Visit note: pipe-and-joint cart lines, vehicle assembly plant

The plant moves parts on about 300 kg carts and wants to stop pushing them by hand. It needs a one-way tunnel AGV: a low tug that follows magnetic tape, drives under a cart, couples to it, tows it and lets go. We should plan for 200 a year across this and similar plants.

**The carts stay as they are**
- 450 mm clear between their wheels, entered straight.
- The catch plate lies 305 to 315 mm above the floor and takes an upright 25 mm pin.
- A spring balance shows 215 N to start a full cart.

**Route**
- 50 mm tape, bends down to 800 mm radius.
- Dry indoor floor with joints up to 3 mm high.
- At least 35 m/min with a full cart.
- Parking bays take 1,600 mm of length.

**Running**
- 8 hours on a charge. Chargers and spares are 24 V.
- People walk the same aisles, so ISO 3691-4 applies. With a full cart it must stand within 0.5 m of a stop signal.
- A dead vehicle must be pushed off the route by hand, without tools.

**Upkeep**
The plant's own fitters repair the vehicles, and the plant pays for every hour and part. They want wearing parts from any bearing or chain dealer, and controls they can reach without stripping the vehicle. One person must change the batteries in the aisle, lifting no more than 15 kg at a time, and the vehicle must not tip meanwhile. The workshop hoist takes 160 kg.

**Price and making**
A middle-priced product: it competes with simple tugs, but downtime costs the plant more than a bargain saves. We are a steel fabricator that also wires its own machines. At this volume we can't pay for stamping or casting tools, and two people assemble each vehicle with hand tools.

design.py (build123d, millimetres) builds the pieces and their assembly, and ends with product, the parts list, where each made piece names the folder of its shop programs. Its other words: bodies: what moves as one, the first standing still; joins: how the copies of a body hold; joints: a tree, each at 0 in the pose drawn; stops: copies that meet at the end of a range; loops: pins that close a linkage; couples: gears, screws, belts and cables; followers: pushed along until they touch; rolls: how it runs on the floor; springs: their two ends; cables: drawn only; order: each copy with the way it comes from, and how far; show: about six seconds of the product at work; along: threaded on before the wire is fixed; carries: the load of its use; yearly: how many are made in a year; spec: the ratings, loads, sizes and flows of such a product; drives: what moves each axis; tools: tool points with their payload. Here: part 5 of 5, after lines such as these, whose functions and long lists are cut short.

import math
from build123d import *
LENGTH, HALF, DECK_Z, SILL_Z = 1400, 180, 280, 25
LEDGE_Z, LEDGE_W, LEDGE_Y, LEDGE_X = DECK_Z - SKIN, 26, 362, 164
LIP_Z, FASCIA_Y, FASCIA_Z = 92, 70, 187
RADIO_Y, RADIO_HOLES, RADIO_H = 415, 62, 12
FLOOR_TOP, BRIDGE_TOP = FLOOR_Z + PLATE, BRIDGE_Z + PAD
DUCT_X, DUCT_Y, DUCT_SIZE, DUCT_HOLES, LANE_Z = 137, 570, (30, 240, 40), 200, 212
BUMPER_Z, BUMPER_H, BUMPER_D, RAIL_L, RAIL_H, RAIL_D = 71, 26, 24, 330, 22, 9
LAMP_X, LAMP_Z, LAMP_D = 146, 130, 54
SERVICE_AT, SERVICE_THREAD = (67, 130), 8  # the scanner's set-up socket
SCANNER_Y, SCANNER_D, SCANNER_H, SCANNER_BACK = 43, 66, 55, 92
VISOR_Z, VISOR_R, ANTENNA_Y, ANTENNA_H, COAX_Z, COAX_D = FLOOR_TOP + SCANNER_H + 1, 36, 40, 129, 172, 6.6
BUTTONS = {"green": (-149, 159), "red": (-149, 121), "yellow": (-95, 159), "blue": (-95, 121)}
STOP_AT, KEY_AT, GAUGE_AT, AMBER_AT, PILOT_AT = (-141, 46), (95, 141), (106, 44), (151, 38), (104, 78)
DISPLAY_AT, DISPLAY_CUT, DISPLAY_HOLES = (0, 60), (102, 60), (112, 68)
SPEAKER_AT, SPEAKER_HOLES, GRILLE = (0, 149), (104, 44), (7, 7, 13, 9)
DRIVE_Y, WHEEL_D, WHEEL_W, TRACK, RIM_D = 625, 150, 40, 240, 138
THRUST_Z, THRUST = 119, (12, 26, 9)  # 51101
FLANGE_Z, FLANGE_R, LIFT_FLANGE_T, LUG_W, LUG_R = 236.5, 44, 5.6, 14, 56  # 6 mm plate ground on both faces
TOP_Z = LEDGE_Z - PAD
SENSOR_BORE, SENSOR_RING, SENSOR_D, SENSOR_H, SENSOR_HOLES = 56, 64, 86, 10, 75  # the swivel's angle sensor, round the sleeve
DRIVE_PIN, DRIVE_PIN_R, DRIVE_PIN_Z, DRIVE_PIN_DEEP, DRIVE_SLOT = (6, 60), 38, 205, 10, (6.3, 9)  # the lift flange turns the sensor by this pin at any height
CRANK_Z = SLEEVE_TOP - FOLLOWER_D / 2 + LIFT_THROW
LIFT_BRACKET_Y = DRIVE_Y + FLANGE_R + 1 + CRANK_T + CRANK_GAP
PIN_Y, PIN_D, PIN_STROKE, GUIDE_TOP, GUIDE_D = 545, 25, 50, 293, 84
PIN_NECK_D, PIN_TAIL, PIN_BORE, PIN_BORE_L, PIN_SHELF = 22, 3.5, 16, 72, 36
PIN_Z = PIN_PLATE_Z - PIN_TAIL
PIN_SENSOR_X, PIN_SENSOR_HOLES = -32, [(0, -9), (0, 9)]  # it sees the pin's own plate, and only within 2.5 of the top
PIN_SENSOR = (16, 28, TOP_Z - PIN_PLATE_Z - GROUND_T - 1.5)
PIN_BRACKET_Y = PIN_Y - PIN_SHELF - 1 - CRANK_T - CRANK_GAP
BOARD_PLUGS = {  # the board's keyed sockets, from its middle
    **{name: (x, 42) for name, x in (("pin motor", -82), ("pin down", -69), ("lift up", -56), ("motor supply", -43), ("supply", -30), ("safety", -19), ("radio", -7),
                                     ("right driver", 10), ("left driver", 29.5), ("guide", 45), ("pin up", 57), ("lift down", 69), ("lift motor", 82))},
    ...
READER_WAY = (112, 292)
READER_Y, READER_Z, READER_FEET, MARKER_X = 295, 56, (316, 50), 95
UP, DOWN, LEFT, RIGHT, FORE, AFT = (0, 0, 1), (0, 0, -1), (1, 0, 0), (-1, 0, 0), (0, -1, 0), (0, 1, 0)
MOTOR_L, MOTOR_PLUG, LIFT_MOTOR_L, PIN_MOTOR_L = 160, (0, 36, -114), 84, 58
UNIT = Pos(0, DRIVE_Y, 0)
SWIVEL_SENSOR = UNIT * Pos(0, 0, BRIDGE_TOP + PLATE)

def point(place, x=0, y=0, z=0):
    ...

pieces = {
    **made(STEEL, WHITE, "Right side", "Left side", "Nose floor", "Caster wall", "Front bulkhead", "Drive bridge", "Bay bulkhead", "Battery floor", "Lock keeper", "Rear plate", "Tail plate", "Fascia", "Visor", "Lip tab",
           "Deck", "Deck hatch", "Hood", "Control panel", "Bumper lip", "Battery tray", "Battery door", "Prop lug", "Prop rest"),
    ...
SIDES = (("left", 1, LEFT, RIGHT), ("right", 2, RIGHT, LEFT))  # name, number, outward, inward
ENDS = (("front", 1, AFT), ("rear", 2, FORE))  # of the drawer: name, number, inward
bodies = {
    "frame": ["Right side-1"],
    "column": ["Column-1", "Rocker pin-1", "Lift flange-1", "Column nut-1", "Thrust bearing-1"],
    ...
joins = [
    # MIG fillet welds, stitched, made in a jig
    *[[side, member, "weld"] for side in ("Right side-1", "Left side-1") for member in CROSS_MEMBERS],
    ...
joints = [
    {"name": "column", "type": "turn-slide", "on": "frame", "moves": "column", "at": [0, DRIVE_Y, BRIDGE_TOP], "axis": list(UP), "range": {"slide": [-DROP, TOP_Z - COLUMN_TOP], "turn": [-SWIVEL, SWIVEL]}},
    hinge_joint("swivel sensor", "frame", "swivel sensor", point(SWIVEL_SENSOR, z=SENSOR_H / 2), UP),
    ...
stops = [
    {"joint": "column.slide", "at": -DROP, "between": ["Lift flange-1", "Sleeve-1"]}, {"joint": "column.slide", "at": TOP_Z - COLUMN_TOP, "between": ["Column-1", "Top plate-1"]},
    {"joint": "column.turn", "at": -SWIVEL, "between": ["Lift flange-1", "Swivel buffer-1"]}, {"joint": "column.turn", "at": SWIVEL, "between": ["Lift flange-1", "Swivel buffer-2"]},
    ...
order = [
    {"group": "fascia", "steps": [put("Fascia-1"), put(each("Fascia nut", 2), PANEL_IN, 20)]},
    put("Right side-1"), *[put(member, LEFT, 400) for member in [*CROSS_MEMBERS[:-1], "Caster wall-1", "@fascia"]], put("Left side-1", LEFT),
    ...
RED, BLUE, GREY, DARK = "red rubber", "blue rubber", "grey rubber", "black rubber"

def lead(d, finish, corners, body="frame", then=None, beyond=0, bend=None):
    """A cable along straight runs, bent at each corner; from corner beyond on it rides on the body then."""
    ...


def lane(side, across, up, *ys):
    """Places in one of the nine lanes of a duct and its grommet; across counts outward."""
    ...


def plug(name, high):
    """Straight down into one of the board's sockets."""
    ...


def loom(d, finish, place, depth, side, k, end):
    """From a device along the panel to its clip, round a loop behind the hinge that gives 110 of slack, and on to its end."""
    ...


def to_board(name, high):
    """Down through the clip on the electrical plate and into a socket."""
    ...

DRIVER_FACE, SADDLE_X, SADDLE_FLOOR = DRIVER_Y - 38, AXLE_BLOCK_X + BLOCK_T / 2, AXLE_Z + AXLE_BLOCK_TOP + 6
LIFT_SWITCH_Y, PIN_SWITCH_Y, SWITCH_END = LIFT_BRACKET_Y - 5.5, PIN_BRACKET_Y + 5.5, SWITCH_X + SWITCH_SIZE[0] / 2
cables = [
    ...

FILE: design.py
    lead(3, GREY, [point(SWIVEL_SENSOR * Rot(0, 0, -45), r, 0, SENSOR_H / 2) for r in (SENSOR_D / 2, 77)] + [*lane(1, -1, -1, DUCT_Y, 385), (105, 300, 183), *plug("swivel", 156)]),
    # Signals, along the left wall
    lead(5, GREY, [(103, DRIVER_FACE, 200), (103, 757, 200), *lane(1, -1, 0, 725, 376), *plug("left driver", 204)]),
    lead(5, GREY, [(-25, DRIVER_FACE + 8, BRIDGE_TOP + 26), (-25, DRIVER_FACE + 8, 240), (DUCT_X - 8, 765, 240), *lane(1, -1, 1, 722, 378), *plug("right driver", 199)]),
    # Lift and pin
    lead(5, DARK, [(38 + LIFT_MOTOR_L, LIFT_BRACKET_Y + 29, CRANK_Z + 8), (DUCT_X + 8, LIFT_BRACKET_Y + 29, CRANK_Z + 8), *lane(1, 1, 1, 650, 345), *plug("lift motor", 165)]),
    lead(5, DARK, [(-38 - PIN_MOTOR_L, PIN_BRACKET_Y - 29, CRANK_Z + 8), (-DUCT_X - 8, PIN_BRACKET_Y - 29, CRANK_Z + 8), *lane(-1, 1, 1, 428, 385), *plug("pin motor", 150)]),
    lead(3, GREY, [(SWITCH_END, LIFT_SWITCH_Y, CRANK_Z), (DUCT_X, LIFT_SWITCH_Y, CRANK_Z), *lane(1, 0, 0, 640, 363), *plug("lift down", 183)]),
    lead(3, GREY, [(-SWITCH_END, LIFT_SWITCH_Y, CRANK_Z), (-DUCT_X - 8, LIFT_SWITCH_Y, CRANK_Z), *lane(-1, 1, -1, 630, 358), *plug("lift up", 175)]),
    lead(3, GREY, [(SWITCH_END, PIN_SWITCH_Y, CRANK_Z), (DUCT_X, PIN_SWITCH_Y, CRANK_Z), *lane(1, 0, 1, 470, 372), *plug("pin up", 164)]),
    lead(3, GREY, [(-SWITCH_END, PIN_SWITCH_Y, CRANK_Z), (-DUCT_X - 8, PIN_SWITCH_Y, CRANK_Z), *lane(-1, 1, 0, 470, 336), *plug("pin down", 207)]),
    lead(3, GREY, [(PIN_SENSOR_X - PIN_SENSOR[0] / 2, PIN_Y + 12, 260), (2 - DUCT_X, PIN_Y + 12, 260), *lane(-1, -0.2, 1, 490, 351), *plug("pin out", 153)]),
    # Floor readers
    lead(4, GREY, [(0, READER_Y, READER_Z + 10), (0, READER_Y, 86), (READER_WAY[0], READER_WAY[1] - 4, 86), (READER_WAY[0], READER_WAY[1] - 4, 136), *plug("rfid", 146)]),
    lead(3, GREY, [(MARKER_X, READER_Y, READER_Z + 10), (MARKER_X, READER_Y, 74), (READER_WAY[0] + 4, READER_WAY[1] + 2, 94), (READER_WAY[0] + 4, READER_WAY[1] + 2, 164), *plug("left marker", 151)]),
    lead(3, GREY, [(-MARKER_X, READER_Y, READER_Z + 10), (-MARKER_X, READER_Y, 94), (READER_WAY[0] - 3, READER_WAY[1] + 3, 94), (READER_WAY[0] - 3, READER_WAY[1] + 3, 143), *plug("right marker", 154)]),
    # Nose and panel
    lead(4, GREY, [(BOARD_PLUGS["scanner"][0], SCANNER_BACK, 140), *plug("scanner", 140)]),
    lead(3, GREY, [(SERVICE_AT[0], FASCIA_Y + 14, SERVICE_AT[1]), *[(x, SCANNER_BACK + 20, SERVICE_AT[1]) for x in (SERVICE_AT[0], 22)], (22, SCANNER_BACK, SERVICE_AT[1])]),
    *[lead(3, DARK, [(s * LAMP_X, FASCIA_Y + 24, LAMP_Z), (s * LAMP_X, FASCIA_Y + 36, LAMP_Z), *plug(name, 134)]) for s, name in ((-1, "right lamp"), (1, "left lamp"))],
    *[loom(3, BLUE, BUTTONS[name], 34, -1, k, to_board(name, 152 - 3 * k)) for k, name in enumerate(("yellow", "blue", "green", "red"), 2)],
    *[loom(d, finish, place, depth, 1, k, to_board(name, 152 - 3 * k)) for k, (name, d, finish, place, depth) in enumerate((
        ("sounder", 3, DARK, SPEAKER_AT, 30), ("display", 4, GREY, (10, DISPLAY_AT[1]), 24), ("key", 3, BLUE, KEY_AT, 34),
        ("power lamp", 3, BLUE, PILOT_AT, 24), ("gauge", 3, BLUE, GAUGE_AT, 28), ("fault lamp", 3, BLUE, AMBER_AT, 28)))],
    lead(4, GREY, [(0, RADIO_Y - 25, LEDGE_Z - RADIO_H), (0, RADIO_Y - 25, 250), *plug("radio", 207)]),
    lead(3, DARK, [(0, ANTENNA_Y + 27, COAX_Z), (0, 86, COAX_Z), (64, 86, COAX_Z), (64, 300, 210), (64, 372, 268), (64, RADIO_Y, 270), (40, RADIO_Y, 270)]),
]

product = {
    "name": "Magnetic tape tunnel AGV",
    "yearly": 200,
    "pieces": pieces, "bodies": bodies, "joins": joins, "joints": joints, "stops": stops, "order": order, "cables": cables,
    "couples": [{"follows": f"{side} motor", "drive": f"{side} wheel", "between": [f"Motor sprocket-{k}", f"Wheel sprocket-{k}"], "belt": f"Chain-{k}"} for side, k, *_ in SIDES],
    # The lift flange's slot runs up and down the sensor's pin, and takes it round
    "loops": [{"type": "slot", "between": ["swivel sensor", "column"], "at": point(UNIT, 0, -DRIVE_PIN_R, FLANGE_Z + LIFT_FLANGE_T / 2), "axis": list(FORE), "along": list(UP)}],
    "followers": [{"joint": "column.slide", "between": ["Lift flange-1", "Follower roller-1"], "toward": -1}, {"joint": "tow pin", "between": ["Pin plate-1", "Follower roller-2"], "toward": 1},
                  *[{"joint": f"{end} prop", "between": [f"Prop-{k}", f"Prop rest-{k}", "Right side-1"], "toward": 1} for end, k, _ in ENDS]],
    "springs": [{"copy": "Lift spring-1", "from": ["column", [0, DRIVE_Y, THRUST_Z + THRUST[2]]], "to": ["frame", [0, DRIVE_Y, TOP_Z]]},
                {"copy": "Pin spring-1", "from": ["frame", [0, PIN_Y, BRIDGE_TOP]], "to": ["tow pin", [0, PIN_Y, PIN_Z + PIN_BORE_L]]}],
    "drives": [
        # 0.48 N m x 30 x 18 / 16 x 0.8 at 89 rpm: 42 m/min, for the outer wheel in a bend; the controller holds the vehicle to 39
        *[{"joint": f"{side} wheel", "by": [f"Drive motor-{k}", f"Drive motor shaft-{k}"], "rated": 12, "peak": 24, "speed": 533, "brake": True} for side, k, *_ in SIDES],
        # 0.159 N m x 300 x 0.45, of which lifting takes 14, and 0.048 N m x 150 x 0.45. They have no brake: their worms lock themselves
        {"joint": "lift crank", "by": ["Lift motor-1", "Lift motor shaft-1"], "rated": 21, "peak": 36, "speed": 60, "brake": True},
        {"joint": "pin crank", "by": ["Pin motor-1", "Pin motor shaft-1"], "rated": 3, "peak": 6, "speed": 120, "brake": True},
    ],
    "tools": [{"on": "Tow pin-1", "at": [0, PIN_Y, GUIDE_TOP + PIN_STROKE / 2], "payload_kg": 0}],  # its rated load is a cart of 300 kg, which rolls on its own casters and is only pulled
    "carries": [{"on": ["Tow pin-1"], "newtons": 400, "way": list(AFT)}],  # what the tyres grip under 650 N; starting with the cart takes 215 N
    "rolls": {"along": list(FORE), "wheels": [[f"{side} {joint}", f"{piece}-{k}"] for joint, piece in (("wheel", "Tyre"), ("caster wheel", "Caster wheel"), ("rear wheel", "Rear wheel")) for side, k, *_ in SIDES]},
    "show": [{"move": {"pin crank": 180}, "seconds": 1}, {"move": {"roll": 400}, "seconds": 1.2}, {"move": {"pin crank": 0}, "seconds": 1}, {"move": {"roll": 800, "column.turn": 45}, "seconds": 1.2},
             {"move": {"column.turn": 0}, "seconds": 0.6}, {"move": {"lift crank": 98}, "seconds": 0.8}, {"move": {"rocker": 2}, "seconds": 0.3}, {"move": {"rocker": 0}, "seconds": 0.3}, {"move": {"lift crank": 0}, "seconds": 0.6}],
    "spec": {"size": [2 * HALF, LENGTH + BUMPER_D, GUIDE_TOP + PIN_STROKE], "grams": 130000, "volts": 24, "run_hours": 8},
}
